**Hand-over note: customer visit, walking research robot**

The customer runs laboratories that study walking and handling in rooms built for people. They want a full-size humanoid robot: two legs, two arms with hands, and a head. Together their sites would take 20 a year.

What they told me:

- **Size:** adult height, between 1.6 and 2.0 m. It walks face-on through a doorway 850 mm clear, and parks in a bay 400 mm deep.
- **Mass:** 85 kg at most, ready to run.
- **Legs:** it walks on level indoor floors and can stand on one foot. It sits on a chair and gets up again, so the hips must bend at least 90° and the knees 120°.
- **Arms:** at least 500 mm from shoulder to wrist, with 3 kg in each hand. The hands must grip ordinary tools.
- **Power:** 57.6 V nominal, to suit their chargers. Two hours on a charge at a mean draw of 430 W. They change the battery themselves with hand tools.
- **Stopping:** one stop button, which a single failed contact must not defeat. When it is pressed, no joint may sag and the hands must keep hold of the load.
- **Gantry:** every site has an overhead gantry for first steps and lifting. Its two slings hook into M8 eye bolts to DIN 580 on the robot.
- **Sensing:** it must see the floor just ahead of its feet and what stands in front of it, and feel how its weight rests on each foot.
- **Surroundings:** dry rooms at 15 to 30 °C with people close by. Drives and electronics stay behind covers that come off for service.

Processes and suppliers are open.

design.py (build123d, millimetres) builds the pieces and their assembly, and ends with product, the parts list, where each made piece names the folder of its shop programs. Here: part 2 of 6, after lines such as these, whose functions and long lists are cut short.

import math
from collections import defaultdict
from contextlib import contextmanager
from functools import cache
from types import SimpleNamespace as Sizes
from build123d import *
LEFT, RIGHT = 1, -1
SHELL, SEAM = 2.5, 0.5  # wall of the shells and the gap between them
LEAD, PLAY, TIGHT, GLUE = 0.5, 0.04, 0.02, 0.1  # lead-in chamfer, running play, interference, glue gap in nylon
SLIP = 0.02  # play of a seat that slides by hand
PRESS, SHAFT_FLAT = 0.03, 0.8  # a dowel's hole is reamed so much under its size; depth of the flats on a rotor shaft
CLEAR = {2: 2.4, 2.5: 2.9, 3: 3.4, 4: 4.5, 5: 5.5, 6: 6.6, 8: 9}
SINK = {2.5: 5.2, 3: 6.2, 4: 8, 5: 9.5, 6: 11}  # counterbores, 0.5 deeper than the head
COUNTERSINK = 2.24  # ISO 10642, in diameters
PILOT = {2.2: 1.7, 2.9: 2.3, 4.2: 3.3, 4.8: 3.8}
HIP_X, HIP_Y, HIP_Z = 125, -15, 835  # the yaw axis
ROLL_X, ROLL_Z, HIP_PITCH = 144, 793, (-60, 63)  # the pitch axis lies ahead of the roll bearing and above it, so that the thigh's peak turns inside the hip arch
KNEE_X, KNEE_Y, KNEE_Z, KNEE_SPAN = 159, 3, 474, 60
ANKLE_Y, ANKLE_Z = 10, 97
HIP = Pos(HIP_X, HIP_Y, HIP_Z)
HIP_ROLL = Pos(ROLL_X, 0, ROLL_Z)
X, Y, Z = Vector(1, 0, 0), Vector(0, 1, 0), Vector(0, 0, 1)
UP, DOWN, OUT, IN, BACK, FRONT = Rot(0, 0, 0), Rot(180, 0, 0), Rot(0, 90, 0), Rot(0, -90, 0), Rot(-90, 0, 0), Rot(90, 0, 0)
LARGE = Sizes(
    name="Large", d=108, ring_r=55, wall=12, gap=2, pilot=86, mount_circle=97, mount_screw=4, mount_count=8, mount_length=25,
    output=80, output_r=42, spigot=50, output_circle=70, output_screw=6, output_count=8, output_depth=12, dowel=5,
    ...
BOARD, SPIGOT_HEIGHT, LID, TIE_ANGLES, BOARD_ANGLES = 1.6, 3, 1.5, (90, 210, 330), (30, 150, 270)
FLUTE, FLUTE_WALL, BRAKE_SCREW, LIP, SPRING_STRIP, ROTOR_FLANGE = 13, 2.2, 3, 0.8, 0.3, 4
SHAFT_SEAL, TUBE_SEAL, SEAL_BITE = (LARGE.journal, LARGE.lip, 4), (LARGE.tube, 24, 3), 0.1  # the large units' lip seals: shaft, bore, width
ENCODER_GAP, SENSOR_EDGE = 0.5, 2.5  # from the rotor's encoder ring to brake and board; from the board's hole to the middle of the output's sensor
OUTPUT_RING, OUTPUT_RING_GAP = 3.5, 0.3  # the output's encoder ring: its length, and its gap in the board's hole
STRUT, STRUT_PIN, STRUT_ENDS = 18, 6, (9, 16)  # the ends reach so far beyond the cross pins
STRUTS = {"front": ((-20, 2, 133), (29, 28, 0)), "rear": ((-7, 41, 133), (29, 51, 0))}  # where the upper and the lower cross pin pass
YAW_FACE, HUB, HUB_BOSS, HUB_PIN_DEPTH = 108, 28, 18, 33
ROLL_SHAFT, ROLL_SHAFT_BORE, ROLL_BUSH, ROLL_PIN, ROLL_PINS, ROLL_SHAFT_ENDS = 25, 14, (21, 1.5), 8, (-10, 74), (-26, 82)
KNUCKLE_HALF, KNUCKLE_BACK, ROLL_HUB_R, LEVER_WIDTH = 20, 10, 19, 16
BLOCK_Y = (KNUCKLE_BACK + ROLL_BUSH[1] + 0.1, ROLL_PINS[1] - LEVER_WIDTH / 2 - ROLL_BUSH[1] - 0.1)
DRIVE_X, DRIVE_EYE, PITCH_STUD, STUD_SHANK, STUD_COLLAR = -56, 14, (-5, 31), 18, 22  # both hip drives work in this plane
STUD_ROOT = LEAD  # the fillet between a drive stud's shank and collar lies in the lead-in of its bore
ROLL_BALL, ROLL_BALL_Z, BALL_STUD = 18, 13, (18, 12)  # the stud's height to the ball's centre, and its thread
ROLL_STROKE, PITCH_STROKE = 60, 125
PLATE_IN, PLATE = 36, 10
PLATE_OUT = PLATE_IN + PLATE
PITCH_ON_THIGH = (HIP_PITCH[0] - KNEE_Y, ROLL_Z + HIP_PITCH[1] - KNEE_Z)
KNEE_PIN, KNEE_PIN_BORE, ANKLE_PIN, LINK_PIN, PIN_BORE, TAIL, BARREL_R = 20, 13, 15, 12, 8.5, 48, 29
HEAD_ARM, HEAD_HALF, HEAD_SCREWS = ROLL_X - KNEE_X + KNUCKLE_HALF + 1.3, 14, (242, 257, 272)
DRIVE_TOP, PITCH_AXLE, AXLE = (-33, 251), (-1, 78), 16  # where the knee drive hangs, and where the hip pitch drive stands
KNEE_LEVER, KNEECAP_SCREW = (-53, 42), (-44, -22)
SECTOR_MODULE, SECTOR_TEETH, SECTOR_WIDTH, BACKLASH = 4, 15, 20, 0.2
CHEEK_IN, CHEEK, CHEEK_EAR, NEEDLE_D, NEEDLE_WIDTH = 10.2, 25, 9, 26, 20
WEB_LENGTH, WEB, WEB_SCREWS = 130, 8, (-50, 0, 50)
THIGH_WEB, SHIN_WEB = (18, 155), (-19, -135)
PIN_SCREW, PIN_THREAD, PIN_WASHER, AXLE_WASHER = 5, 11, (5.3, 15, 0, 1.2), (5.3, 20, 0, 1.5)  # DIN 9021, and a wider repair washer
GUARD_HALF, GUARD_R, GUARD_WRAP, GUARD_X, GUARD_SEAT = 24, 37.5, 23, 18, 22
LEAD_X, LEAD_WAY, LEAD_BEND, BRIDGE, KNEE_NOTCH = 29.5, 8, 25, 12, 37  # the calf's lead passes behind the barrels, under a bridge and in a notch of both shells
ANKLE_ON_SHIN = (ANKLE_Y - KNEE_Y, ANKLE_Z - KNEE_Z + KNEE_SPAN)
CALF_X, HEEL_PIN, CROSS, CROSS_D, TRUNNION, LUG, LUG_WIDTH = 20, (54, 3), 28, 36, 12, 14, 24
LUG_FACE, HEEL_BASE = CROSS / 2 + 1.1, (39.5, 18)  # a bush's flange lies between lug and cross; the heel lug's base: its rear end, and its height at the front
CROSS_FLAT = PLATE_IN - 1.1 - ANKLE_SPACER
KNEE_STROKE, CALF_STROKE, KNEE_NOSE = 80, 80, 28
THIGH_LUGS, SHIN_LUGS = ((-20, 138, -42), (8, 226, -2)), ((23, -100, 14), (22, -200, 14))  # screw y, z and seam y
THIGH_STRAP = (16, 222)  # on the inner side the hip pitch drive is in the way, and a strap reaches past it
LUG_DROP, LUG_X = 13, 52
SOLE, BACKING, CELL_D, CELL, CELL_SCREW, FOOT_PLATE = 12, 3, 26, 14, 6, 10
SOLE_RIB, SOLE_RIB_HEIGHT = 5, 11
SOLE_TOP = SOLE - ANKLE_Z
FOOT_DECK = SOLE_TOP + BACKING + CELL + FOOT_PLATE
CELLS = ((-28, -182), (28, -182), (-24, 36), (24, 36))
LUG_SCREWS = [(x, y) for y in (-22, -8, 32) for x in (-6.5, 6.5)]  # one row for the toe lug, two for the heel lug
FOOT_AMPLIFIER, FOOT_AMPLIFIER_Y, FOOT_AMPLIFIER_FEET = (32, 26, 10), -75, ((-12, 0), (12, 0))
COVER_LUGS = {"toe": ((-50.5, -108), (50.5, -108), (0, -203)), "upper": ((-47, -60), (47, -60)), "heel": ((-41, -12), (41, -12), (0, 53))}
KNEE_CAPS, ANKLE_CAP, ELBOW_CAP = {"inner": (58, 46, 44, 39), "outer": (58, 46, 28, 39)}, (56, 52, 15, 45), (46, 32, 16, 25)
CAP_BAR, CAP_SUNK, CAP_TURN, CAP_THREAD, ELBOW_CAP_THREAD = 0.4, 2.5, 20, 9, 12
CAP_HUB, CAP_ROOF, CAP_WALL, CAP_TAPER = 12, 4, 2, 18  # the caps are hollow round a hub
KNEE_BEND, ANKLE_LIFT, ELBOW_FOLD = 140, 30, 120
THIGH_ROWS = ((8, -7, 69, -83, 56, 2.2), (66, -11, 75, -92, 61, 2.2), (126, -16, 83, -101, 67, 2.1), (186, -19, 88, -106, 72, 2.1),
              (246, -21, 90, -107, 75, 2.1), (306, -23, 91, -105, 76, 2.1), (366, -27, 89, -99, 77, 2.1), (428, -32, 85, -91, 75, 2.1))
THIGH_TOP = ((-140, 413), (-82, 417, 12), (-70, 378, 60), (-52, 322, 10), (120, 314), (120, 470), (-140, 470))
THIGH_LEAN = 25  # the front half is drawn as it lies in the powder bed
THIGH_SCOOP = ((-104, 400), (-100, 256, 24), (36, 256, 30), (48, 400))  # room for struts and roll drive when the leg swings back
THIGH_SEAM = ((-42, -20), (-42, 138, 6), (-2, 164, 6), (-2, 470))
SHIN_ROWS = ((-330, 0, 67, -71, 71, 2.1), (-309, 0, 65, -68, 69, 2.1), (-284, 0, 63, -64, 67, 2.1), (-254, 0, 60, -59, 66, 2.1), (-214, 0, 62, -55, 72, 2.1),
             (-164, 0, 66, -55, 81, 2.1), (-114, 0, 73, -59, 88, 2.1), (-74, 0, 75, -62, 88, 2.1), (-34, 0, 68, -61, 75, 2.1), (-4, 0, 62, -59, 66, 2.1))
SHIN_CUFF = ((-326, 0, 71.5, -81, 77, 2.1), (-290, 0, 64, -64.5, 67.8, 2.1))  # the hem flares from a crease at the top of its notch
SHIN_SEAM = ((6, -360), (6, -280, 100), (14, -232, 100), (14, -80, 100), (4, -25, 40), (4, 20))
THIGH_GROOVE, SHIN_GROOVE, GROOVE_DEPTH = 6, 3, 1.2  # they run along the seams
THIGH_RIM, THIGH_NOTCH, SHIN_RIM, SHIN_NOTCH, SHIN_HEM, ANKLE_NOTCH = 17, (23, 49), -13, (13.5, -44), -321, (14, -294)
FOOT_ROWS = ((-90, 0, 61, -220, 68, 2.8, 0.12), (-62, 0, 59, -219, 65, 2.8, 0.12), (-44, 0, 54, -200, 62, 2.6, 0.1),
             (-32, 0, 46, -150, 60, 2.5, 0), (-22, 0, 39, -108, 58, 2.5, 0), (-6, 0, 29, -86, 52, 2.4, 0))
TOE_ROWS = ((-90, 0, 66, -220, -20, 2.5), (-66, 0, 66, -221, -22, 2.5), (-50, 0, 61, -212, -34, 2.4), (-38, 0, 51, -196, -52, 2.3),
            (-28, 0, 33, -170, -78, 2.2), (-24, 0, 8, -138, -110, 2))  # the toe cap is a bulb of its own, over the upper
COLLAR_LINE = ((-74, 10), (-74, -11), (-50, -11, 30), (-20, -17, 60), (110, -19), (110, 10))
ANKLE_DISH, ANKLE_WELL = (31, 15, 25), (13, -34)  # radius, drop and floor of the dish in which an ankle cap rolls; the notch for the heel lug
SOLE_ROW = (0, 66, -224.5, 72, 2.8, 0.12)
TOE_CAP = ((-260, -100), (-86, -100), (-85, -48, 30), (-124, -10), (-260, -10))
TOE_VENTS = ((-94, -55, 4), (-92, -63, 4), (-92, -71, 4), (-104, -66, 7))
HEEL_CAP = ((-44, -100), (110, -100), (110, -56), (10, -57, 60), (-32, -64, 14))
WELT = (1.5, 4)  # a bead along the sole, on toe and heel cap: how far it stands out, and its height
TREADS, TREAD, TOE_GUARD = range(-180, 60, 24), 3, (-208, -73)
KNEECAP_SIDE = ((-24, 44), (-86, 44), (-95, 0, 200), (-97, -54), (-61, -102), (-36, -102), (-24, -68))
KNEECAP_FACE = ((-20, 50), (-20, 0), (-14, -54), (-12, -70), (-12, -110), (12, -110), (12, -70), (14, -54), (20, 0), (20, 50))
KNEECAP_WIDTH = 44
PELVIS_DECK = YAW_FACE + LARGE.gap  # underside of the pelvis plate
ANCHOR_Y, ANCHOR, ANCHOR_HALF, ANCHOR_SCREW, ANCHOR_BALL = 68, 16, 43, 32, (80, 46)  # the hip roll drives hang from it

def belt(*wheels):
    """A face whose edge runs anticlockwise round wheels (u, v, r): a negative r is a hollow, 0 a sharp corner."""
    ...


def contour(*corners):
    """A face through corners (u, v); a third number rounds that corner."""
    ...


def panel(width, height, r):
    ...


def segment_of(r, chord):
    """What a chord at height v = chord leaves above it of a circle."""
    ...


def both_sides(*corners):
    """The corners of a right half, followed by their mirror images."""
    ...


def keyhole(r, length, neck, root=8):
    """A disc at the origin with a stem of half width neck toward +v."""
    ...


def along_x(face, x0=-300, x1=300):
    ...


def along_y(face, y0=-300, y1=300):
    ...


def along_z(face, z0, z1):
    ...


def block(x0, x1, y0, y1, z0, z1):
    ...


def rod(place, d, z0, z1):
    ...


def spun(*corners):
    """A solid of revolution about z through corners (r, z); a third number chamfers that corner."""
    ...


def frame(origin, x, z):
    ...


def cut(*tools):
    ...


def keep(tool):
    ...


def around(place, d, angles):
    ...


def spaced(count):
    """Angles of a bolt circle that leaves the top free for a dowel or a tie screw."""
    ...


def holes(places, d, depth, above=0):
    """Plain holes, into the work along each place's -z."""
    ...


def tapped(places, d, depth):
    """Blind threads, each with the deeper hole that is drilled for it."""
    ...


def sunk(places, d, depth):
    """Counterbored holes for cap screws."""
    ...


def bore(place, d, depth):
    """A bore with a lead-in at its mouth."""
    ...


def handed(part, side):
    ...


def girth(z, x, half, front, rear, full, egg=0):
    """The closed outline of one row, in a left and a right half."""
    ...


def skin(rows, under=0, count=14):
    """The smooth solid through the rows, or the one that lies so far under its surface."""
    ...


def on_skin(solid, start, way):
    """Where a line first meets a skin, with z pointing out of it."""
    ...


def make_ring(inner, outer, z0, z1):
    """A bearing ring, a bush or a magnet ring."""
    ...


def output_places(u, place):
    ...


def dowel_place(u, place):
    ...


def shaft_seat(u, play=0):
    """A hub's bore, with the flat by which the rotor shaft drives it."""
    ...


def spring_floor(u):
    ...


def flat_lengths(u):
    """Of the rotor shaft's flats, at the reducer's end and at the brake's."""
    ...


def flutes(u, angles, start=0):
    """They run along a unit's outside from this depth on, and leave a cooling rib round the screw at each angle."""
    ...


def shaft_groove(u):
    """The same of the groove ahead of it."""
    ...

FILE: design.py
def make_stator(u):
    """The stack, and the potted end windings of its tooth coils."""
    with BuildPart() as stator:
        add(make_ring(u.air_gap, u.stator, -u.stack_to, -u.stack_from))
        add(make_ring(u.air_gap + 1, u.stator - 5, -u.stack_to - u.winding, u.winding - u.stack_from))
    return stator.part


def make_rotor(u):
    return make_ring(u.rotor_bore + PLAY, u.air_gap - 1, -u.stack_to, -u.stack_from)


def make_rotor_shaft(u):
    """The front bearing's inner ring lies between the collar and a snap ring. The large magnet ring is bonded to a flange behind the housing's boss."""
    journal, front, rear, shoulder = (u.journal + 0.01) / 2, -u.wave_from, 1 - u.board_at, -u.front_bearing - u.width
    with BuildPart() as shaft:
        add(spun((u.shaft_bore / 2, front), (journal, front, LEAD), (journal, shoulder), (u.collar / 2, shoulder),
                 (u.collar / 2, -u.rear_bearing), (journal, -u.rear_bearing), (journal, rear, LEAD), (u.shaft_bore / 2, rear)))
        if u.rotor_bore > u.collar:
            add(make_ring(u.journal, u.rotor_bore, -u.boss_end - 1 - ROTOR_FLANGE, -u.boss_end - 1))
        groove, *flanks = shaft_groove(u)
        cut(make_ring(groove, u.collar, *flanks))
        at, (first, last) = u.journal / 2 - SHAFT_FLAT, flat_lengths(u)
        cut(block(-20, 20, at, 20, front - first, front), block(-20, 20, at, 20, rear, rear + last))
    return shaft.part


def shield_face(u):
    return -u.stack_to - u.winding - 0.5


def brake_screws(u, place):
    return around(place, u.brake_circle, BOARD_ANGLES)


def make_shield(u):
    """The rear end shield: the rear bearing slides in its boss, the brake is screwed round the boss, and the driver board stands on three posts."""
    r, seat, front, pocket, floor = u.d / 2, (u.seat + SLIP) / 2, shield_face(u), u.brake / 2 + 0.2, -spring_floor(u)
    head = COUNTERSINK * BRAKE_SCREW / 2
    with BuildPart() as shield:
        add(spun((seat, front, LEAD), (u.stator / 2, front, LEAD), (u.stator / 2, -u.housing_end), (r, -u.housing_end), (r, -u.lid_at),
                 (u.room / 2, -u.lid_at, 1.4), (u.room / 2, -u.board_at), (pocket, -u.board_at), (pocket, -u.brake_from), (u.boss / 2, -u.brake_from),
                 (u.boss / 2, floor - LIP), (u.lip / 2, floor - LIP), (u.lip / 2, floor), (seat, floor)))
        with BuildSketch(Plane.XY.offset(-u.board_at)):
            for angle in BOARD_ANGLES:
                SlotArc(Edge.make_circle((u.room - u.relief_width) / 2 - 1.5, start_angle=angle + 18, end_angle=angle + 102), u.relief_width)
        extrude(amount=u.board_at - u.brake_from, mode=Mode.SUBTRACT)
        cut(*flutes(u, TIE_ANGLES))
        holes([Pos(0, u.relief_r, front)], u.lead_hole, 3)
        holes(brake_screws(u, Pos(0, 0, front)), CLEAR[BRAKE_SCREW], 3)
        cut(*(spun((0, 0), (head, 0), (0, -head)).moved(place) for place in brake_screws(u, Pos(0, 0, front))))
        holes(around(Pos(0, 0, -u.housing_end), u.mount_circle, TIE_ANGLES), CLEAR[u.tie_screw], u.length)
        tapped([p * DOWN for p in around(Pos(0, 0, -u.board_at), u.board_circle, BOARD_ANGLES)], u.board_screw, 6)
    return shield.part


def make_brake(u):
    """Magnet body, springs, armature and counter plate. Through the reducer the large one holds 128 N m, the medium one 40."""
    with BuildPart() as brake:
        add(make_ring(u.boss + 0.6, u.brake, -u.brake_end, -u.brake_from))
        cut(make_ring(u.boss, u.brake - 3.6, -u.brake_end + 1, -u.brake_end + 2.4))
        holes(brake_screws(u, Pos(0, 0, -u.brake_from)), BRAKE_SCREW, 5)
    return brake.part


def make_brake_disc(u):
    """It floats on the rotor shaft's flat."""
    with BuildPart() as disc:
        add(rod(UP, u.collar + 2, 0.5 - u.brake_end, -spring_floor(u) - LIP - 0.5))
        add(rod(UP, u.brake - 4, -u.brake_end + 1.2, -u.brake_end + 2.2))
        cut(shaft_seat(u, PLAY))
    return disc.part


def make_rotor_encoder(u):
    """A hub and a disc. Its rim has the motor's 20 poles, whose field dies out before it reaches the output's sensor; a steel back keeps it from the brake."""
    with BuildPart() as ring:
        add(rod(UP, u.journal + 12, 1 - u.board_at, -u.brake_end))
        add(rod(UP, u.rotor_ring, ENCODER_GAP - u.board_at, -u.brake_end - ENCODER_GAP))
        cut(shaft_seat(u))
    return ring.part


def board_hole(u):
    return u.tube + 5


def make_output_encoder(u):
    """A two-pole magnet, bonded to the cable tube. It turns in the driver board's hole, so that the board lifts off over it."""
    return make_ring(u.tube + PLAY, board_hole(u) - 2 * OUTPUT_RING_GAP, -u.board_at - OUTPUT_RING, -u.board_at)


def make_cable_tube(u):
    r = u.tube / 2
    with BuildPart() as tube:
        add(spun((u.cable_bore / 2, SPIGOT_HEIGHT), (r, SPIGOT_HEIGHT, 0.3), (r, -u.length, LEAD), (u.cable_bore / 2, -u.length)))
    return tube.part


def wire_pads(u):
    """On the driver board, over the shield's pockets: the three phases, then the bus's two poles."""
    phases = [(x, -math.sqrt(u.relief_r ** 2 - x * x)) for x in (-u.phase_pitch, 0, u.phase_pitch)]
    return phases + [tuple(place.position)[:2] for place in around(UP, 2 * u.relief_r, (142, 158))]


def make_driver_board(u):
    with BuildPart() as board:
        with BuildSketch():
            Circle(u.board / 2)
            Circle(board_hole(u) / 2, mode=Mode.SUBTRACT)
            with Locations(*around(UP, u.board_circle, [-angle for angle in BOARD_ANGLES])):
                Circle(u.board_screw / 2 + 0.1, mode=Mode.SUBTRACT)
            with Locations(*wire_pads(u)):
                Circle(u.wire_hole / 2, mode=Mode.SUBTRACT)
        extrude(amount=BOARD)
    return board.part


def make_lid(u):
    """A disc with a spigot and an O-ring seat at its root. The cable tube turns in its middle, in the large one in a lip seal, and the bus socket's tail passes beside it."""
    r, spigot, inner, gap, top, floor = u.d / 2, (u.room - PLAY) / 2, u.room / 2 - 1.5, u.tube / 2 + 0.3, 2 - u.lid_at, LID - u.length
    middle = (gap, -u.length), (gap, floor, LEAD)
    if u is LARGE:
        seat, shoulder = TUBE_SEAL[1] / 2, TUBE_SEAL[2] - u.length
        middle = (seat, -u.length, 0.3), (seat, shoulder), (gap, shoulder), (gap, top, LEAD), (seat + LID, top), (seat + LID, floor)
    with BuildPart() as lid:
        add(spun((inner, top), (spigot, top, 0.3), (spigot, -u.lid_at), (r, -u.lid_at), (r, -u.length), *middle, (inner, floor)))
        cut(*flutes(u, TIE_ANGLES))
        holes(around(Pos(0, 0, -u.lid_at), u.mount_circle, TIE_ANGLES), CLEAR[u.tie_screw], u.length)
        holes([tail_place(u)], u.tail_hole + 0.1, 0, LID)
    return lid.part


def tail_place(u):
    return Pos(0, u.plug[1] / 2 - u.socket_r, -u.length)


def plug_place(u, way):
    """A socket's mouth, with z pointing out of it: toward the unit's axis (1) or away from it (-1)."""
    return frame((0, way * u.socket[1] / 2 - u.socket_r, -u.length - u.socket_axis), X * way, Y * way)


def plug_nose(u):
    """Its two cut corners key it."""
    wide, deep, high = u.plug
    return along_z(contour(*both_sides((wide / 2 - 1, 0.5 - high / 2), (wide / 2 - 1, high / 2 - 2), (wide / 2 - 2.5, high / 2 - 0.5))), 1 - deep, 0)


def make_bus_socket(u):
    """Two keyed sockets back to back, bus in and bus out, with a tail to the driver board."""
    wide, long, high = u.socket
    with BuildPart() as socket:
        add(along_z(Pos(0, -u.socket_r) * panel(wide, long, 1), -u.length - high, -u.length))
        add(rod(tail_place(u), u.tail_hole, 0, LID))
        cut(*(plug_nose(u).moved(plug_place(u, way)) for way in (-1, 1)))
    return socket.part


def make_bus_plug(u):
    wide, deep, high = u.plug
    with BuildPart() as plug:
        add(along_z(panel(wide, high + 1, 1.5), 0, deep))
        add(plug_nose(u))
    return plug.part


def make_grommet(hole):
    """An open bush for a cable tube's mouth or a cable hole in the frame; the leads slide and twist freely in it."""
    r = hole / 2 + TIGHT
    with BuildPart() as grommet:
        add(spun((r - 1, 0.5), (r - 1, -LID), (r, -LID), (r, 0), (r + 1, 0), (r + 1, 0.5)))
    return grommet.part


# ---- Servos and linear drives

def make_servo_case(s):
    with BuildPart() as case:
        add(spun((s.bore / 2, -s.length), (s.d / 2, -s.length, 1), (s.d / 2, -2, 1), (s.horn / 2 + 0.1, -2), (s.horn / 2 + 0.1, -8.1), (s.bore / 2, -8.1)))
        holes([p * DOWN for p in around(Pos(0, 0, -s.length), s.back_circle, spaced(4))], 3, 7)
    return case.part


def make_servo_horn(s):
    with BuildPart() as horn:
        add(spun((s.bore / 2, 2), (s.pilot / 2 - TIGHT, 2, LEAD), (s.pilot / 2 - TIGHT, 0), (s.horn / 2, 0, LEAD), (s.horn / 2, -8), (s.bore / 2, -8)))
        holes(around(UP, s.horn_circle, spaced(4)), 3, 7)
    return horn.part


def eye(z, outer, width, ball=0, pin=0):
    """An eye on the x axis at height z, with a spherical seat or a plain bore."""
    add(rod(Pos(0, 0, z) * OUT, outer, -width / 2, width / 2))
    cut(Solid.make_sphere(ball / 2 + 0.05).moved(Pos(0, 0, z) * OUT) if ball else rod(Pos(0, 0, z) * OUT, pin + PLAY, -width, width))


@cache
def make_eye_ball(ball, collar, width, pin):
    """The inner ring of a rod end, along z."""
    with BuildPart() as part:
        Sphere(ball / 2)
        Cylinder(collar / 2, width)
        Cylinder(ball, width, mode=Mode.INTERSECT)
        Cylinder(pin / 2, width, mode=Mode.SUBTRACT)
    return part.part


# ---- Angle brackets: the foot lies on z = 0 round the first axis, and the leg stands at +y

def root_fillet(wall, inner, half, r):
    """In the corner between a foot and a leg whose inner face is at y = inner."""
    add(along_x(contour((inner - r - 0.5, wall - 1), (inner + 1, wall - 1), (inner + 1, wall + r + 0.5), (inner, wall + r + 0.5), (inner, wall, r), (inner - r - 0.5, wall)), -half, half))


def angle_blank(wall, back, foot_r, height, head_r, neck, r):
    add(along_z(keyhole(foot_r, back, neck), 0, wall))
    add(along_y(Pos(0, height) * Rot(0, 0, 180) * keyhole(head_r, height, neck), back - wall, back))
    root_fillet(wall, back - wall, neck, r)


# ---- Hip

def yaw_face():
    return HIP_ROLL.inverse() * HIP * Pos(0, 0, YAW_FACE) * Rot(0, 180, 0)


def strut_place(which):
    """At the lower cross pin: z runs up the strut, and both pins lie in its yz plane."""
    top, foot = map(Vector, STRUTS[which])
    return frame(foot, Y.cross(top - foot), top - foot)


def strut_length(which):
    return math.dist(*STRUTS[which])


def strut_pins(which):
    """Along y, in the strut's own frame."""
    return [strut_place(which).inverse() * Pos(at) * BACK for at in STRUTS[which]]


def strut_seats():
    return [rod(strut_place(which), STRUT, -30, strut_length(which) + 30) for which in STRUTS]


def make_hip_strut(which):
    """It is bonded into hub and block with retaining compound, and pinned in both."""
    r, top, foot = (STRUT - 2 * SLIP) / 2, strut_length(which) + STRUT_ENDS[0], -STRUT_ENDS[1]
    with BuildPart() as strut:
        add(spun((0, foot), (r, foot, 1), (r, top, 1), (0, top)))
        holes(strut_pins(which), STRUT_PIN + SLIP, STRUT, STRUT)
    return strut.part


def hub_pins():
    """The mouths of the two cross pins' holes, at the front and at the rear of the boss."""
    return [Pos(top) * turn * Pos(0, 0, HUB_BOSS) for (top, _), turn in zip(STRUTS.values(), (FRONT, BACK))]


@cache
def make_hip_hub(side=LEFT):
    if side == RIGHT:
        return handed(make_hip_hub(LEFT), side)
    u, face = LARGE, yaw_face()
    (x, y, z), bosses = face.position, [(*top[:2], HUB_BOSS) for top, _ in STRUTS.values()]
    screws = output_places(u, face * Pos(0, 0, u.wall))
    with BuildPart() as hub:
        add(along_z(belt((x, y, u.output_r), bosses[1]), z - u.wall, z))
        add(along_z(belt(*bosses), z - HUB, z))
        bore(face * DOWN, u.spigot, SPIGOT_HEIGHT + 1.5)
        sunk(screws, u.output_screw, u.wall)
        holes(screws, SINK[u.output_screw] + 1, 0, HUB)
        holes([dowel_place(u, face) * DOWN], u.dowel + 0.1, u.dowel + 1)
        cut(*strut_seats())
        holes(hub_pins(), STRUT_PIN - PRESS, HUB_PIN_DEPTH)
    return hub.part


@cache
def make_roll_block(side=LEFT):
    """The foot of the struts: one pin passes through both, and two bushes carry the roll shaft."""
    if side == RIGHT:
        return handed(make_roll_block(LEFT), side)
    x, (front, rear) = STRUTS["rear"][1][0], BLOCK_Y
    with BuildPart() as part:
        add(along_y(belt((0, 0, ROLL_HUB_R), (x + 13, -11, 6), (x + 5, 9, 6)), front, rear))
        for place in (Pos(0, front, 0) * FRONT, Pos(0, rear, 0) * BACK):
            bore(place, ROLL_SHAFT + 2 * ROLL_BUSH[1], rear - front - 1)
        cut(*strut_seats(), rod(Pos(x, 0, 0) * BACK, STRUT_PIN - PRESS, front, rear))
    return part.part


def make_roll_shaft():
    """Knuckle and lever are pinned to it."""
    r, (front, rear) = (ROLL_SHAFT - 2 * SLIP) / 2, ROLL_SHAFT_ENDS
    with BuildPart() as shaft:
        add(spun((ROLL_SHAFT_BORE / 2, front), (r, front, 1), (r, rear, 1), (ROLL_SHAFT_BORE / 2, rear)))
        holes([Pos(0, 0, at) * turn for at, turn in zip(ROLL_PINS, (OUT, BACK))], ROLL_PIN + SLIP, ROLL_SHAFT, ROLL_SHAFT)
    return shaft.part


def pitch_lock():
    """The set screw's place, on the knuckle's crown."""
    return Pos(0, *HIP_PITCH) * Pos(0, 0, (ANKLE_PIN - PLAY) / 2 + 10)


def make_hip_knuckle():
    (y, z), back = PITCH_STUD, KNUCKLE_BACK
    with BuildPart() as knuckle:
        with BuildSketch(Plane.YZ):
            add(belt((back - 2, 4.5 - ROLL_HUB_R, 2), (y, z, back - y), (*HIP_PITCH, 16), (-22, -7, 9.5)))
            add(belt((-28, 25, 8.5), (-38, 44, 9)), mode=Mode.SUBTRACT)
        extrude(amount=KNUCKLE_HALF, both=True)
        pin_bores([HIP_PITCH], ANKLE_PIN, 2 * KNUCKLE_HALF)
        pin_bores([PITCH_STUD], STUD_SHANK, 2 * KNUCKLE_HALF)
        holes([Pos(0, back, 0) * BACK], ROLL_SHAFT, back - ROLL_SHAFT_ENDS[0] + 0.5)
        holes(across(KNUCKLE_HALF, [(ROLL_PINS[0], 0)]), ROLL_PIN - PRESS, 2 * KNUCKLE_HALF)
        holes([pitch_lock()], 5, 12)
    return knuckle.part


def make_roll_lever():
    """x runs along the roll shaft, and y toward the drive."""
    seat = ROLL_BALL_Z - BALL_STUD[0]
    with BuildPart() as lever:
        with BuildSketch(Plane.YZ):
            add(belt((0, 0, ROLL_HUB_R), (-DRIVE_X + 6, 4 - ROLL_HUB_R - 2, 4), (-DRIVE_X + 8, seat - 2, 2), (-DRIVE_X - 12, seat + 10, -10)))
        extrude(amount=LEVER_WIDTH / 2, both=True)
        pin_bores([(0, 0)], ROLL_SHAFT, LEVER_WIDTH)
        holes([UP], ROLL_PIN - PRESS, ROLL_HUB_R + 2, ROLL_HUB_R + 2)
        holes([Pos(0, -DRIVE_X, seat)], 8, ROLL_HUB_R)
    return lever.part


def make_drive_stud(shank, collar, length):
    """A journal for an eye of the hip pitch drive, below z = 0; then a collar, and the shank that sits in its link."""
    r, end = (LINK_PIN - SLIP) / 2, -DRIVE_EYE - 0.2
    with BuildPart() as stud:
        add(spun((0, end), (r, end, 0.8), (r, 0), (STUD_COLLAR / 2, 0, LEAD), (STUD_COLLAR / 2, collar, LEAD), (shank / 2, collar), (shank / 2, collar + length, 0.8), (0, collar + length)))
        fillet(stud.edges().filter_by(GeomType.CIRCLE).filter_by_position(Axis.Z, collar - 0.1, collar + 0.1).sort_by(SortBy.RADIUS)[0], STUD_ROOT)
        tapped([Pos(0, 0, end) * DOWN] + [Pos(0, 0, collar + length)] * (shank < AXLE), PIN_SCREW, PIN_THREAD)
    return stud.part


def make_knuckle_stud():
    return make_drive_stud(STUD_SHANK + 2 * TIGHT, -DRIVE_X - DRIVE_EYE / 2 - KNUCKLE_HALF, 2 * KNUCKLE_HALF - 1)


def make_thigh_axle():
    """It passes through both thigh plates."""
    return make_drive_stud(AXLE - SLIP, KNEE_X - PLATE_OUT - ROLL_X - DRIVE_X - DRIVE_EYE / 2, 2 * PLATE_OUT - 0.2)


def pitch_drive_ends():
    """On the thigh: the case's eye, and the rod's."""
    return PITCH_AXLE, (PITCH_STUD[0] - KNEE_Y, PITCH_STUD[1] + ROLL_Z - KNEE_Z)


def make_pitch_drive():
    """Motor, roller screw, brake, absolute encoder, force sensor and driver in one case, which stands on its eye."""
    with BuildPart() as case:
        add(along_z(panel(38, 54, 15), -137, -52))
        add([spun((0, -18), (9, -18), (17, -34), (17, -140), (16, -142), (16, -230, 2), (0, -230)), block(-DRIVE_EYE / 2, DRIVE_EYE / 2, -8, 8, -20, -9)])
        eye(0, 26, DRIVE_EYE, pin=LINK_PIN)
        holes([Pos(0, 0, -230) * DOWN], 16.1, PITCH_STROKE + 38)
    return case.part


def make_pitch_rod():
    length = math.dist(*pitch_drive_ends())
    with BuildPart() as part:
        add([rod(UP, 16, 16 - length, PITCH_STROKE + 52 - length), block(-DRIVE_EYE / 2 + 1, DRIVE_EYE / 2 - 1, -5, 5, 9 - length, 17 - length)])
        eye(-length, 26, DRIVE_EYE, pin=LINK_PIN)
    return part.part


def roll_drive_ends():
    """The centres of the ball on the pelvis's anchor, and of the one on the lever."""
    x, z = ANCHOR_BALL
    return Vector(x, ANCHOR_Y + 1.5 * ANCHOR, HIP_Z + PELVIS_DECK + LARGE.wall + z), (HIP_ROLL * Pos(DRIVE_X, ROLL_PINS[1], ROLL_BALL_Z)).position


def make_roll_drive():
    """Motor, ball screw, brake, absolute encoder and driver in one case, hung from its eye."""
    with BuildPart() as case:
        add([spun((0, -22), (8, -22), (22, -34), (22, -156, 5), (0, -156)), block(-3, 3, -5, 5, -23, -10)])
        eye(0, 26, 6, ball=ROLL_BALL)
        holes([Pos(0, 0, -156) * DOWN], 12.1, ROLL_STROKE + 40)
    return case.part


def make_roll_rod():
    """It ends in the cup of an axial ball joint."""
    length = math.dist(*roll_drive_ends())
    with BuildPart() as part:
        add(spun((0, -2.5), (12, -2.5, 1), (12, 8), (6, 15), (6, ROLL_STROKE + 56), (0, ROLL_STROKE + 56)).moved(Pos(0, 0, -length)))
        cut(Solid.make_sphere(ROLL_BALL / 2 + 0.05).moved(Pos(0, 0, -length)))
    return part.part


def make_ball_stud():
    high, thread = BALL_STUD
    with BuildPart() as stud:
        Sphere(ROLL_BALL / 2)
        add(rod(UP, 8, -high - thread, 0))
        with BuildSketch(Plane.XY.offset(-high)):
            RegularPolygon(6.5, 6, major_radius=False)
        extrude(amount=4)
    return stud.part


# ---- Thigh and shin frames

def across(x, points):
    """Places at x for points (y, z), with z pointing to +x."""
    return [Pos(x, y, z) * OUT for y, z, *_ in points]


def web_points(web):
    return [(web[0], web[1] + z) for z in WEB_SCREWS]


def head_points():
    return [(PITCH_ON_THIGH[0], z) for z in HEAD_SCREWS]


def pin_bores(points, d, width=PLATE):
    """Through a plate that lies on x = 0, with a lead-in from either side."""
    r, half = d / 2, width / 2
    cut(*(spun((0, half), (r + LEAD, half), (r, half - LEAD), (r, LEAD - half), (r + LEAD, -half), (0, -half)).moved(place) for place in across(0, points)))


def make_thigh_head():
    """It ties the thigh plates together, and its arm is the outer half of the hip's fork. x runs from front to rear, y inward, and z = 0 is the pitch axis."""
    low, top = (z - PITCH_ON_THIGH[1] for z in (HEAD_SCREWS[0] - 7, HEAD_SCREWS[-1] + 6.5))
    inner, outer = -HEAD_ARM, -HEAD_ARM - PLATE
    with BuildPart() as head:
        add(along_x(contour((PLATE_IN, low), (PLATE_IN, top), (inner, top, 7), (inner, HEAD_HALF), (outer, HEAD_HALF), (outer, -20, 40), (-PLATE_IN + 2, top - 4, 40), (-PLATE_IN, top - 6), (-PLATE_IN, low)), -HEAD_HALF, HEAD_HALF))
        keep(along_y(keyhole(HEAD_HALF, -low, HEAD_HALF).rotate(Axis.Z, 180)))
        bore(Pos(0, inner, 0) * BACK, ANKLE_PIN + 2, PLATE)
        tapped([Pos(0, side * PLATE_IN, z - PITCH_ON_THIGH[1]) * turn for side, turn in ((1, BACK), (-1, FRONT)) for z in HEAD_SCREWS], 8, 17)
    return head.part


def make_thigh_plate(which):
    """The inner one goes on up to the hip's pitch pin."""
    y, z = PITCH_ON_THIGH
    top = {"inner": ((*THIGH_STRAP, 8), (y + 55, z - 76, -40), (y, z, HEAD_HALF + 1), (y, HEAD_SCREWS[0], HEAD_HALF)),
           "outer": ((THIGH_WEB[0], THIGH_WEB[1] + WEB_SCREWS[-1], 8), (*THIGH_LUGS[1][:2], 8), (*DRIVE_TOP, 13), (y, HEAD_SCREWS[-1], 9), (y, HEAD_SCREWS[0], 9))}
    with BuildPart() as plate:
        with BuildSketch(Plane.YZ):
            add(belt((0, 0, BARREL_R), *top[which], (y - 14, 150, -50)))
            add(belt((-4, 106, 8), (-6, 120, 8)) if which == "outer" else belt((-6, 108, 9), (-8, 140, 12)), mode=Mode.SUBTRACT)
            add(belt((-10, 174, 12), (-22, 206, 15)), mode=Mode.SUBTRACT)
        extrude(amount=PLATE / 2, both=True)
        pin_bores([(0, 0)], KNEE_PIN - TIGHT)
        pin_bores([(0, TAIL), DRIVE_TOP], LINK_PIN)
        pin_bores([PITCH_AXLE], AXLE)
        holes(across(PLATE / 2, head_points()), CLEAR[8], PLATE)
        holes(across(PLATE / 2, web_points(THIGH_WEB)), CLEAR[5], PLATE)
        holes(across(PLATE / 2, [THIGH_STRAP] if which == "inner" else THIGH_LUGS), 4, PLATE)
        if which == "inner":
            pin_bores([PITCH_ON_THIGH], ANKLE_PIN + 2)
    return plate.part


def make_shin_plate():
    with BuildPart() as plate:
        with BuildSketch(Plane.YZ):
            add(belt((0, 0, BARREL_R), (1, -190, 27), (*ANKLE_ON_SHIN, 20)))
            for low, high in ((-78, -122), (-154, -186), (-218, -268)):
                add(belt((1, low, 12), (1 + (high < -200) * 4, high, 12)), mode=Mode.SUBTRACT)
        extrude(amount=PLATE / 2, both=True)
        pin_bores([(0, 0)], KNEE_PIN - TIGHT)
        pin_bores([(0, -TAIL)], LINK_PIN)
        pin_bores([ANKLE_ON_SHIN], ANKLE_PIN + 2)
        holes(across(PLATE / 2, web_points(SHIN_WEB)), CLEAR[5], PLATE)
        holes(across(PLATE / 2, SHIN_LUGS), 4, PLATE)
    return plate.part


def make_leg_web():
    with BuildPart() as web:
        with BuildSketch(Plane.XZ):
            Rectangle(2 * PLATE_IN, WEB_LENGTH)
            with Locations((0, -30), (0, 30)):
                RectangleRounded(36, 44, 10, mode=Mode.SUBTRACT)
        extrude(amount=WEB / 2, both=True)
        tapped([Pos(side * PLATE_IN, 0, z) * turn for side, turn in ((1, OUT), (-1, IN)) for z in WEB_SCREWS], 5, 12)
        holes([Pos(0, WEB / 2, 0) * BACK], 4, WEB)
    return web.part


def make_drive_pin():
    """It slides through both plates, and a screw and washer at each end hold it: a drive comes out without a press."""
    r, half = (LINK_PIN - SLIP) / 2, PLATE_OUT - 0.2
    with BuildPart() as pin:
        add(spun((0, -half), (r, -half, 0.8), (r, half, 0.8), (0, half)))
        tapped([Pos(0, 0, half), Pos(0, 0, -half) * DOWN], PIN_SCREW, PIN_THREAD)
    return pin.part


def tooth_flank(r):
    """Half a tooth's angle at radius r, in degrees: a 20 degree involute."""
    pitch_r = SECTOR_MODULE * SECTOR_TEETH / 2
    involute = lambda at: math.tan(a := math.acos(min(pitch_r * math.cos(math.radians(20)) / at, 1))) - a
    return math.degrees((math.pi * SECTOR_MODULE - BACKLASH) / 4 / pitch_r + involute(pitch_r) - involute(r))

def make_knee_sector(phase):
    """A gear sector with its tail up: phase 0 has a tooth at the bottom, phase 0.5 a gap. It runs in open-gear grease, between kneecap and guard."""
    pitch_r, step = SECTOR_MODULE * SECTOR_TEETH / 2, 360 / SECTOR_TEETH
    base, tip, root = pitch_r * math.cos(math.radians(20)), pitch_r + 0.8 * SECTOR_MODULE, pitch_r - 1.25 * SECTOR_MODULE
    at = lambda r, angle: Vector(r, 0).rotate(Axis.Z, angle - 90)
    radii = [base + (tip - base) * k / 4 for k in range(5)]
    teeth = [(k + phase) * step for k in range(-1, 5 if phase == 0 else 4)]
    with BuildPart() as sector:
        with BuildSketch(Plane.YZ):
            with BuildLine():
                for angle in teeth:
                    for way in (-1, 1):
                        Spline([at(r, angle + way * tooth_flank(r)) for r in radii])
                        Line(at(base, angle + way * tooth_flank(base)), at(root + 2, angle + way * tooth_flank(base)))
                    Line(at(tip, angle - tooth_flank(tip)), at(tip, angle + tooth_flank(tip)))
                for angle in teeth[:-1]:
                    start = at(root + 2, angle + tooth_flank(base))
                    TangentArc(start, at(root + 2, angle + step - tooth_flank(base)), tangent=-start)
                for angle, way in ((teeth[0], -1), (teeth[-1], 1)):
                    start = at(root + 2, angle + way * tooth_flank(base))
                    end = at(root - 2, angle + way * (tooth_flank(base) + 12))
                    TangentArc(start, end, tangent=-start)
                    Line(end, at(root - 2, angle + way * (tooth_flank(base) + 30)))
                    Line(at(root - 2, angle + way * (tooth_flank(base) + 30)), (0, 0) if way > 0 else (-root + 2, 4))
                Line((0, 0), (-root + 2, 4))
            make_face()
            add(belt((0, 0, root - 1.5), (0, TAIL, 13)))
        extrude(amount=SECTOR_WIDTH / 2, both=True)
        pin_bores([(0, 0)], KNEE_PIN + SLIP, SECTOR_WIDTH)
        pin_bores([(0, TAIL)], LINK_PIN, SECTOR_WIDTH)
    return sector.part


@cache
def make_knee_cheek(side=LEFT):
    """One side of the middle link: two barrels, and the ear that the knee drive pulls."""
    if side == RIGHT:
        return handed(make_knee_cheek(LEFT), side)
    waist = math.sqrt((BARREL_R + 6) ** 2 - (KNEE_SPAN / 2) ** 2) + 0.5
    lobes = lambda *front: belt((0, 0, BARREL_R), *front, (0, -KNEE_SPAN, BARREL_R), (waist, -KNEE_SPAN / 2, -6))
    with BuildPart() as cheek:
        add(along_x(lobes((-waist, -KNEE_SPAN / 2, -6)), 0, CHEEK))
        add(along_x(belt((-4, 6.5, 20), (*KNEE_LEVER, 13), (*KNEECAP_SCREW, 10), (-8, -KNEE_SPAN, 15)), 0, CHEEK_EAR))
        ribs = [edge for edge in cheek.edges().filter_by(Axis.X) if abs(edge.length - CHEEK_EAR) < 0.01 and edge.is_interior]
        fillet([min(ribs, key=lambda edge: (edge.center() - corner).length) for corner in (Vector(0, 0, BARREL_R), Vector(0, -BARREL_R, -KNEE_SPAN))], 6)
        for z in (0, -KNEE_SPAN):
            bore(Pos(CHEEK, 0, z) * OUT, NEEDLE_D - 2 * TIGHT, CHEEK)
        holes(across(CHEEK_EAR, [KNEE_LEVER]), LINK_PIN - PRESS, CHEEK_EAR)
        holes(across(CHEEK_EAR, [KNEECAP_SCREW]), 3, CHEEK_EAR)
        tapped([Pos(GUARD_X - CHEEK_IN, waist - 5.5, -KNEE_SPAN / 2) * BACK], 3, 8.5)
    return cheek.part


def guard_screws(place):
    return [place * Pos(side * GUARD_X, GUARD_SEAT, -KNEE_SPAN / 2) * BACK for side in (-1, 1)]


def make_knee_guard():
    """It lies on the back of both cheeks, and keeps fingers and grit out of the sectors' mesh. The calf's lead slides under its inner bridge."""
    middle, teeth = -KNEE_SPAN / 2, SECTOR_MODULE * (SECTOR_TEETH / 2 + 1) + 0.5
    roof, reach = BARREL_R + LEAD_WAY, LEAD_X + LEAD_WAY / 2 + 2
    with BuildPart() as guard:
        add(along_x(belt((0, 0, GUARD_R), (0, -KNEE_SPAN, GUARD_R)), -GUARD_HALF, GUARD_HALF))
        keep(block(-GUARD_HALF, GUARD_HALF, 16, GUARD_R, middle - GUARD_WRAP, middle + GUARD_WRAP))
        add(along_x(Pos(0, middle) * contour((16, -BRIDGE / 2), (roof + 4, -BRIDGE / 2, 2), (roof + 4, BRIDGE / 2, 2), (16, BRIDGE / 2)), -reach, reach))
        for x in (-LEAD_X, LEAD_X):
            cut(block(x - LEAD_WAY / 2, x + LEAD_WAY / 2, 0, roof + 2, -KNEE_SPAN, 0) - rod(Pos(0, roof + LEAD_BEND, middle) * OUT, 2 * LEAD_BEND, -reach, reach))
        for z in (0, -KNEE_SPAN):
            cut(rod(Pos(0, 0, z) * OUT, 2 * BARREL_R, -reach, reach), rod(Pos(0, 0, z) * OUT, 2 * teeth, -CHEEK_IN - 0.5, CHEEK_IN + 0.5))
        holes(guard_screws(UP), CLEAR[3], 10)
        holes(guard_screws(UP), 6.5, 0, 20)
    return guard.part


def make_pivot_pin(d, length, hole=PIN_BORE):
    """A hollow pin; a threaded rod through it draws the two caps together."""
    with BuildPart() as pin:
        add(spun((hole / 2, -length / 2), (d / 2, -length / 2, 0.8), (d / 2, length / 2, 0.8), (hole / 2, length / 2)))
    return pin.part


def cap_field(high, field):
    """Two sunk segments in a cap's face, which leave a bar for the key."""
    segment = segment_of(field / 2, CAP_BAR * field / 2)
    segment = segment.fillet_2d(1.7, segment.vertices())
    cut(*(along_z(Rot(0, 0, turn) * segment, high - CAP_SUNK, high) for turn in (0, 180)))


def cap_shoulder(high):
    """Where a cap begins to taper."""
    return max(high - CAP_TAPER, 0.4 * high)


def make_pivot_cap(base, face, high, field):
    shoulder = cap_shoulder(high)
    with BuildPart() as cap:
        add(spun((0, 0), (base / 2, 0, LEAD), (base / 2, shoulder), (face / 2, high), (0, high)))
        cap_field(high, field)
        cut(make_ring(CAP_HUB, face - CAP_WALL, 0, high - CAP_ROOF), make_ring(CAP_HUB, base - 2 * CAP_WALL, 0, shoulder))
        tapped([DOWN], 6, CAP_THREAD)
    return cap.part


def knee_drive_length():
    return math.dist(DRIVE_TOP, KNEE_LEVER)


def make_knee_drive():
    """Motor, roller screw, brake, absolute encoder, force sensor and driver in one case, hung from its eye."""
    end = KNEE_NOSE - knee_drive_length()
    with BuildPart() as case:
        add(spun((0, -11), (9, -11), (9, -22), (29, -22, 5), (29, end, 6), (9.05, end), (9.05, end + KNEE_STROKE + 30), (0, end + KNEE_STROKE + 30)))
        eye(0, 26, 47, pin=LINK_PIN)
    return case.part


def make_knee_rod():
    length = knee_drive_length()
    with BuildPart() as part:
        add(rod(UP, 18, 8 - length, KNEE_NOSE + KNEE_STROKE + 28 - length))
        eye(-length, 26, 19, pin=LINK_PIN)
    return part.part


def calf_drive_length():
    return math.dist((0, -TAIL), (ANKLE_ON_SHIN[0] + HEEL_PIN[0], ANKLE_ON_SHIN[1] + HEEL_PIN[1]))


def make_calf_drive():
    """Motor, ball screw, brake, absolute encoder and driver in one case."""
    with BuildPart() as case:
        add(along_z(contour((-14, -19, 9), (14, -19, 9), (14, 19, 9), (-14, 19, 9)), -190, -22))
        add(block(-5, 5, -8, 8, -23, -10))
        eye(0, 28, 10, ball=22)
        holes([Pos(0, 0, -190) * DOWN], 10.1, CALF_STROKE + 30)
    return case.part


def make_calf_rod():
    length = calf_drive_length()
    with BuildPart() as part:
        add(rod(UP, 10, 22 - length, -128))
        add(block(-3, 3, -3.5, 3.5, 8 - length, 23 - length))
        eye(-length, 23, 6, ball=18)
    return part.part


# ---- Ankle and foot, about the ankle's centre

def make_ankle_cross():
    """Its trunnions, along z, are the roll axis. The pitch pin slides through its middle and is locked by a set screw; a spacer lies on each flat."""
    r, end = (TRUNNION - PLAY) / 2, LUG_FACE + LUG - 2.6
    with BuildPart() as cross:
        add(spun((0, -end), (r, -end, 0.8), (r, -CROSS / 2), (CROSS_D / 2, -CROSS / 2, 2), (CROSS_D / 2, CROSS / 2, 2), (r, CROSS / 2), (r, end, 0.8), (0, end)))
        keep(block(-CROSS_FLAT, CROSS_FLAT, -CROSS, CROSS, -end, end))
        cut(rod(OUT, ANKLE_PIN, -CROSS, CROSS), rod(FRONT, 5, 0, CROSS))
    return cross.part


def make_toe_lug():
    face = -LUG_FACE
    with BuildPart() as lug:
        add(along_y(keyhole(LUG_WIDTH / 2, -FOOT_DECK, LUG_WIDTH / 2).rotate(Axis.Z, 180), face - LUG, face))
        bore(Pos(0, face, 0) * BACK, TRUNNION + 2, LUG)
        tapped([Pos(x, y, FOOT_DECK) * DOWN for x, y in LUG_SCREWS[:2]], 5, 14)
    return lug.part


def make_heel_lug():
    """Its base reaches under the cross to the toe lug, so that the calf drives' pull doesn't lift it."""
    face, (y, z), (rear, high), front = LUG_FACE, HEEL_PIN, HEEL_BASE, 0.5 - LUG_FACE
    with BuildPart() as lug:
        add(along_x(belt((front, FOOT_DECK, 0), (rear, FOOT_DECK, 0), (y + 1, z - 31, -19), (y, z, 9), (face, 12, 0), (face - 8, -27, -8), (front, FOOT_DECK + high, 0)),
                    -LUG_WIDTH / 2, LUG_WIDTH / 2))
        holes([Pos(0, face, 0) * FRONT], TRUNNION + 2, LUG)
        holes(across(LUG_WIDTH / 2, [HEEL_PIN]), 8, LUG_WIDTH)
        tapped([Pos(x, y, FOOT_DECK) * DOWN for x, y in LUG_SCREWS[2:]], 5, 14)
    return lug.part


def make_foot_plate():
    with BuildPart() as plate:
        with BuildSketch():
            add(belt(*((x, y, 11) for x, y in (CELLS[0], CELLS[1], CELLS[3], CELLS[2]))))
            add(belt((0, -158, 24), (0, -114, 23)), mode=Mode.SUBTRACT)
        extrude(amount=FOOT_PLATE)
        holes([Pos(x, y, FOOT_PLATE) for x, y in CELLS], CLEAR[CELL_SCREW], FOOT_PLATE)
        holes([Pos(x, y, FOOT_PLATE) for x, y in LUG_SCREWS], CLEAR[5], FOOT_PLATE)
        holes([Pos(x, FOOT_AMPLIFIER_Y, FOOT_PLATE) for x, _ in FOOT_AMPLIFIER_FEET], CLEAR[3], FOOT_PLATE)
    return plate.part


def cover_lugs():
    return [point for points in COVER_LUGS.values() for point in points]


def make_sole_plate():
    """The load cells stand at its ends. A rib runs from each toe cell to its heel cell, so that the arch neither gives nor bends the cells."""
    with BuildPart() as plate:
        with BuildSketch():
            add(belt((0, -162, 49), (0, -110, 57), (0, 18, 44), (0, -110, 57)))
            with Locations(*CELLS):
                Circle(CLEAR[CELL_SCREW] / 2, mode=Mode.SUBTRACT)
            with Locations(*cover_lugs()):
                Circle(CLEAR[3] / 2, mode=Mode.SUBTRACT)
        extrude(amount=BACKING)
        with BuildSketch(Plane.XY.offset(BACKING)):
            for toe, heel in zip(CELLS[:2], CELLS[2:]):
                clear = (Vector(heel) - Vector(toe)).normalized() * ((CELL_D + SOLE_RIB) / 2 + 0.5)
                add(belt(*((end.X, end.Y, SOLE_RIB / 2) for end in (Vector(toe) + clear, Vector(heel) - clear))))
        extrude(amount=SOLE_RIB_HEIGHT)
    return plate.part


def make_load_cell():
    with BuildPart() as cell:
        add(spun((CELL_SCREW / 2, 0), (CELL_D / 2, 0), (CELL_D / 2, CELL - 1), (8, CELL - 1), (8, CELL), (CELL_SCREW / 2, CELL)))
    return cell.part


def make_sole():
    """Rubber, with a tread of cross grooves that run up its rim, a guard at the toe and holes through which a driver reaches the screws."""
    (guard_y, guard_z), (_, x, half, front, *rest) = TOE_GUARD, TOE_ROWS[1]
    blank = along_z(Face(girth(0, *SOLE_ROW)), -ANKLE_Z, guard_z)
    notches = [on_skin(blank, (side * 90, y, SOLE_TOP), (-side, 0, 0)).position for y in TREADS for side in (-1, 1)]
    notches += [on_skin(blank, (at, -260, SOLE_TOP), Y).position for at in (-24, 0, 24)]
    with BuildPart() as sole:
        add(blank)
        cut(block(-80, 80, guard_y, 90, SOLE_TOP, 0), along_z(Face(girth(0, x, half + 1, front - 0.6, *rest)), SOLE_TOP, 0))
        cut(*(rod(Pos(p.X, p.Y), 4.5, -ANKLE_Z, 0) for p in notches), *(block(-80, 80, y - TREAD / 2, y + TREAD / 2, -ANKLE_Z, TREAD - ANKLE_Z) for y in TREADS))
        holes([Pos(x, y, SOLE_TOP) for x, y in CELLS], 12, SOLE)
        holes([Pos(x, y, SOLE_TOP) for x, y in cover_lugs()], 7, SOLE)
    return sole.part


def foot_cover(rows, outline, welt_from, count=14):
    """A cap of the shoe, with its welt."""
    room = along_x(contour(*outline)) & block(-99, 99, -260, 110, SOLE_TOP, 0)
    add([skin(rows, 0, count) & room, skin(rows, -WELT[0], count) & (room & block(-99, 99, welt_from, 110, SOLE_TOP, SOLE_TOP + WELT[1]))])
    cut(skin(rows, SHELL, count))


def foot_lugs(cover, rows, count=14):
    """They stand on the sole plate, and are screwed on from below."""
    low, lugs = SOLE_TOP + BACKING, []
    for x, y in COVER_LUGS[cover]:
        wall = (math.copysign(80, x), y) if x else (0, y + math.copysign(40, y))
        lugs.append(along_z(belt((x, y, 3.8), (*wall, 3.8)), low, low + 8) - rod(Pos(x, y, low), PILOT[2.9], 0, 8))
    add(skin(rows, 1.8, count).intersect(Compound(lugs)).solids())


def widened(corners, by):
    """An outline whose corners stand further out from its middle."""
    mid = sum((Vector(c[:2]) for c in corners), Vector()) / len(corners)
    return tuple((c[0] + math.copysign(by, c[0] - mid.X), c[1] + math.copysign(by, c[1] - mid.Y), *c[2:]) for c in corners)


def make_toe_cap():
    with BuildPart() as cap:
        foot_cover(TOE_ROWS, TOE_CAP, TOE_GUARD[0] + 6, 12)
        cut(*(rod(Pos(0, y, z) * OUT, d, -80, 80) for y, z, d in TOE_VENTS))
        foot_lugs("toe", TOE_ROWS, 12)
    return cap.part


def make_heel_cap():
    with BuildPart() as cap:
        foot_cover(FOOT_ROWS, HEEL_CAP, -99)
        foot_lugs("heel", FOOT_ROWS)
    return cap.part


def hem_room(wall=0):
    """The band that the shin's hem sweeps when the foot is raised."""
    half = ((72 - wall, 14), (52 - wall, 51 + wall), (70 + wall, 51 + wall), (82 + wall, 34), (89 + wall, 14))
    band = spun(*half, *((r, -x) for r, x in reversed(half))).moved(OUT)
    return band & block(-99, 99, -99, 0, -5.5 - wall, 99).moved(Rot(ANKLE_LIFT, 0, 0)) & block(-99, 99, -99, 0, -99, 0)


def ankle_dishes(wall=0):
    r, drop, floor = ANKLE_DISH
    return [along_x(belt((0, 0, r + wall), (0, -drop, r + wall)), *sorted((side * (floor - wall), side * 99))) for side in (-1, 1)]


def make_foot_upper():
    """It closes round the ankle: the caps roll in two dishes, and the shin's hem dips into a fold on either side of the tongue."""
    half, low = ANKLE_WELL
    trims = [along_x(contour(*COLLAR_LINE)), along_x(contour(*widened(TOE_CAP, SEAM))), along_x(contour(*widened(HEEL_CAP, SEAM))), block(-half, half, 30, 99, low, 0),
             along_x(belt((0, 0, 12), (0, -12, 12))), hem_room(), *ankle_dishes()]
    with BuildPart() as upper:
        add(skin(FOOT_ROWS, 1) & block(-99, 99, -200, 110, SOLE_TOP, 0).cut(*trims))
        cut(skin(FOOT_ROWS, 1 + SHELL).cut(hem_room(SHELL) - block(-17, 17, -99, 0, -99, 0), *ankle_dishes(SHELL)))
        add(along_x(contour((-99, -18), (-78, -25), (-65, -22), (-56, 18), (-63, 20), (-71, -5), (-71, -19), (-78, -19), (-91, -13)), -10, 10))
        foot_lugs("upper", FOOT_ROWS)
    return upper.part


# ---- Leg shells

def fold_room(up, margin):
    """What a limb leaves free behind the knee, so that calf and thigh can fold onto each other."""
    half = math.radians(KNEE_BEND / 2)
    rear = lambda s: (KNEE_SPAN / 2 - margin + s * math.cos(half)) / math.sin(half)
    return along_x(contour((rear(-20), -20 * up), (200, -20 * up), (200, 220 * up), (rear(220), 220 * up)))


@cache
def leg_wall(rows, up):
    return skin(rows).cut(fold_room(up, 1)) - skin(rows, SHELL).cut(fold_room(up, 1 + SHELL))


def leg_shell(rows, up, lugs, sides, seam, groove, half, trims, more=()):
    """The front or rear half of a thigh or shin. The front is screwed to the plates by ears, the rear to the front through wells."""
    beside = lambda shift, far: along_x(contour(*((y + shift, *rest) for y, *rest in seam), (far, seam[-1][1]), (far, seam[0][1])))
    places = [(side, Pos(side * PLATE_OUT, y, z) * Rot(0, 90 * side, 0), Pos(side * LUG_X, split, z - LUG_DROP) * BACK, y, z, split) for side in sides for y, z, split in lugs]
    notch = block(-KNEE_NOTCH, KNEE_NOTCH, 0, 99, -KNEE_NOTCH, KNEE_NOTCH)  # for the knee guard and the calf's lead
    add(leg_wall(rows, up) & (beside(0, -200) if half == "front" else beside(SEAM, 200)).cut(notch, *trims))
    if half == "front":
        pads = [block(side * PLATE_OUT, side * 130, split - 16, split, z - LUG_DROP - 5, z + 6) for side, _, _, _, z, split in places]
        ears = [block(side * PLATE_OUT, side * (PLATE_OUT + 3), split - 4, y + 5, z - 6, z + 6) for side, _, _, y, z, split in places]
        add([*skin(rows, 1.5).intersect(Compound([*pads, *more])).solids(), *ears, *(rod(well, 8, -2, SEAM) for _, _, well, *_ in places)])
        cut(*(tool for _, ear, well, *_ in places for tool in (rod(ear, CLEAR[4], 0, 3), rod(well, PILOT[2.9], -12, SEAM))))
    else:
        cut(beside(groove, -200) - skin(rows, GROOVE_DEPTH))
        add(skin(rows, 1.5).intersect(Compound([*(rod(well, 11, SEAM, 150) for _, _, well, *_ in places), *more]) - fold_room(up, 2)).solids())
        cut(*(spun((0, 0), (1.6, 0), (1.6, 3.5), (3.25, 3.5), (3.25, 160), (0, 160)).moved(well) for _, _, well, *_ in places))


def web_screw(out=0):
    """It holds the rear half of the thigh."""
    return Pos(0, THIGH_WEB[0] + WEB / 2 + out, THIGH_WEB[1]) * BACK


@cache
def make_thigh_shell(half, side=LEFT):
    if side == RIGHT:
        return handed(make_thigh_shell(half, LEFT), side)
    (y, z), face = THIGH_STRAP, -PLATE_OUT
    trims = [along_x(contour(*THIGH_TOP)), block(-150, 150, -150, 150, -30, THIGH_RIM), rod(OUT, 2 * BARREL_R + 3, -150, 150),
             block(-THIGH_NOTCH[0], THIGH_NOTCH[0], -150, -40, 0, THIGH_NOTCH[1]), along_y(contour(*THIGH_SCOOP), 36, 150)]
    strap = along_z(contour((face, y + 6), (face - 3, y + 6), (face - 3, -60), (face - 30, -120), (face, -120)), z - 6, z + 6)
    with BuildPart() as shell:
        leg_shell(THIGH_ROWS, 1, THIGH_LUGS, (1,), THIGH_SEAM, THIGH_GROOVE, half, trims, [strap if half == "front" else rod(web_screw(), 13, 0, 99)])
        if half == "front":
            holes(across(face, [THIGH_STRAP]), CLEAR[4], 3)
        else:
            cut(spun((0, 0), (CLEAR[4] / 2, 0), (CLEAR[4] / 2, 3), (4.25, 3), (4.25, 99), (0, 99)).moved(web_screw()))
    with BuildPart() as leaning:
        add(shell.part.moved(Rot(THIGH_LEAN * (half == "front"), 0, 0)))
    return leaning.part


def make_shin_shell(half):
    crease = ANKLE_NOTCH[1]
    ankle = [rod(Pos(0, *ANKLE_ON_SHIN) * OUT, ANKLE_CAP[0] + 8, -150, 150), along_y(contour(*both_sides((48, -360), (46, -218, 20))), 30, 150)]
    trims = [block(-150, 150, -150, 150, -370, crease), block(-150, 150, -150, 150, SHIN_RIM, 30), rod(OUT, 2 * BARREL_R + 3, -150, 150),
             block(-SHIN_NOTCH[0], SHIN_NOTCH[0], -150, -30, SHIN_NOTCH[1], 0), *ankle]
    hem = block(-150, 150, *((-150, 0) if half == "front" else (12, 150)), SHIN_HEM, crease).cut(block(-ANKLE_NOTCH[0], ANKLE_NOTCH[0], -150, -30, -360, 0), *ankle)
    with BuildPart() as shell:
        leg_shell(SHIN_ROWS, -1, SHIN_LUGS, (-1, 1), SHIN_SEAM, SHIN_GROOVE, half, trims)
        add(((skin(SHIN_CUFF, count=2) - skin(SHIN_CUFF, SHELL, 2)) & hem).solids())
    return shell.part


def make_kneecap():
    half, ear = KNEECAP_WIDTH / 2, CHEEK_IN + CHEEK_EAR
    rear = ((-half, 50), (-half, 0), (-half, -54), (-12, -70), (-12, -110), (12, -110), (12, -70), (half, -54), (half, 0), (half, 50))
    outlines = [Wire.make_polygon([(x, y, z) for x, z in corners]) for y, corners in ((-100, KNEECAP_FACE), (-66, rear), (-20, rear))]
    with BuildPart() as cap:
        add(Solid.make_loft(outlines, ruled=True))
        keep(along_x(contour(*KNEECAP_SIDE)))
        cut(along_x(contour((0, 60), (-70, 60), (-70, -52), (0, -52)), -ear, ear))
        cut(along_x(contour((0, 60), (-80, 60), (-92, -52), (-60, -98), (0, -98)), -10.3, 10.3))
        cut(along_x(belt((0, 0, BARREL_R + SEAM), (0, -KNEE_SPAN, BARREL_R + SEAM))))
        cut(along_x(belt((*KNEECAP_SCREW, 11), (-8, -KNEE_SPAN, 16), (0, 0, 12)), -ear, ear))
        cut(rod(Pos(0, *KNEECAP_SCREW) * OUT, CLEAR[3], -30, 30))
    return cap.part


# ---- Pelvis and waist

def mirrored(points):
    return [(side * x, *rest) for x, *rest in points for side in (-1, 1)]


def hip_yaw_place(side):
    return Pos(side * HIP_X, HIP_Y, -LARGE.gap) * Rot(0, 180, 0)


def anchor_screws(place):
    return [place * Pos(x, ANCHOR_Y + ANCHOR / 2) * DOWN for x in (-ANCHOR_SCREW, ANCHOR_SCREW)]
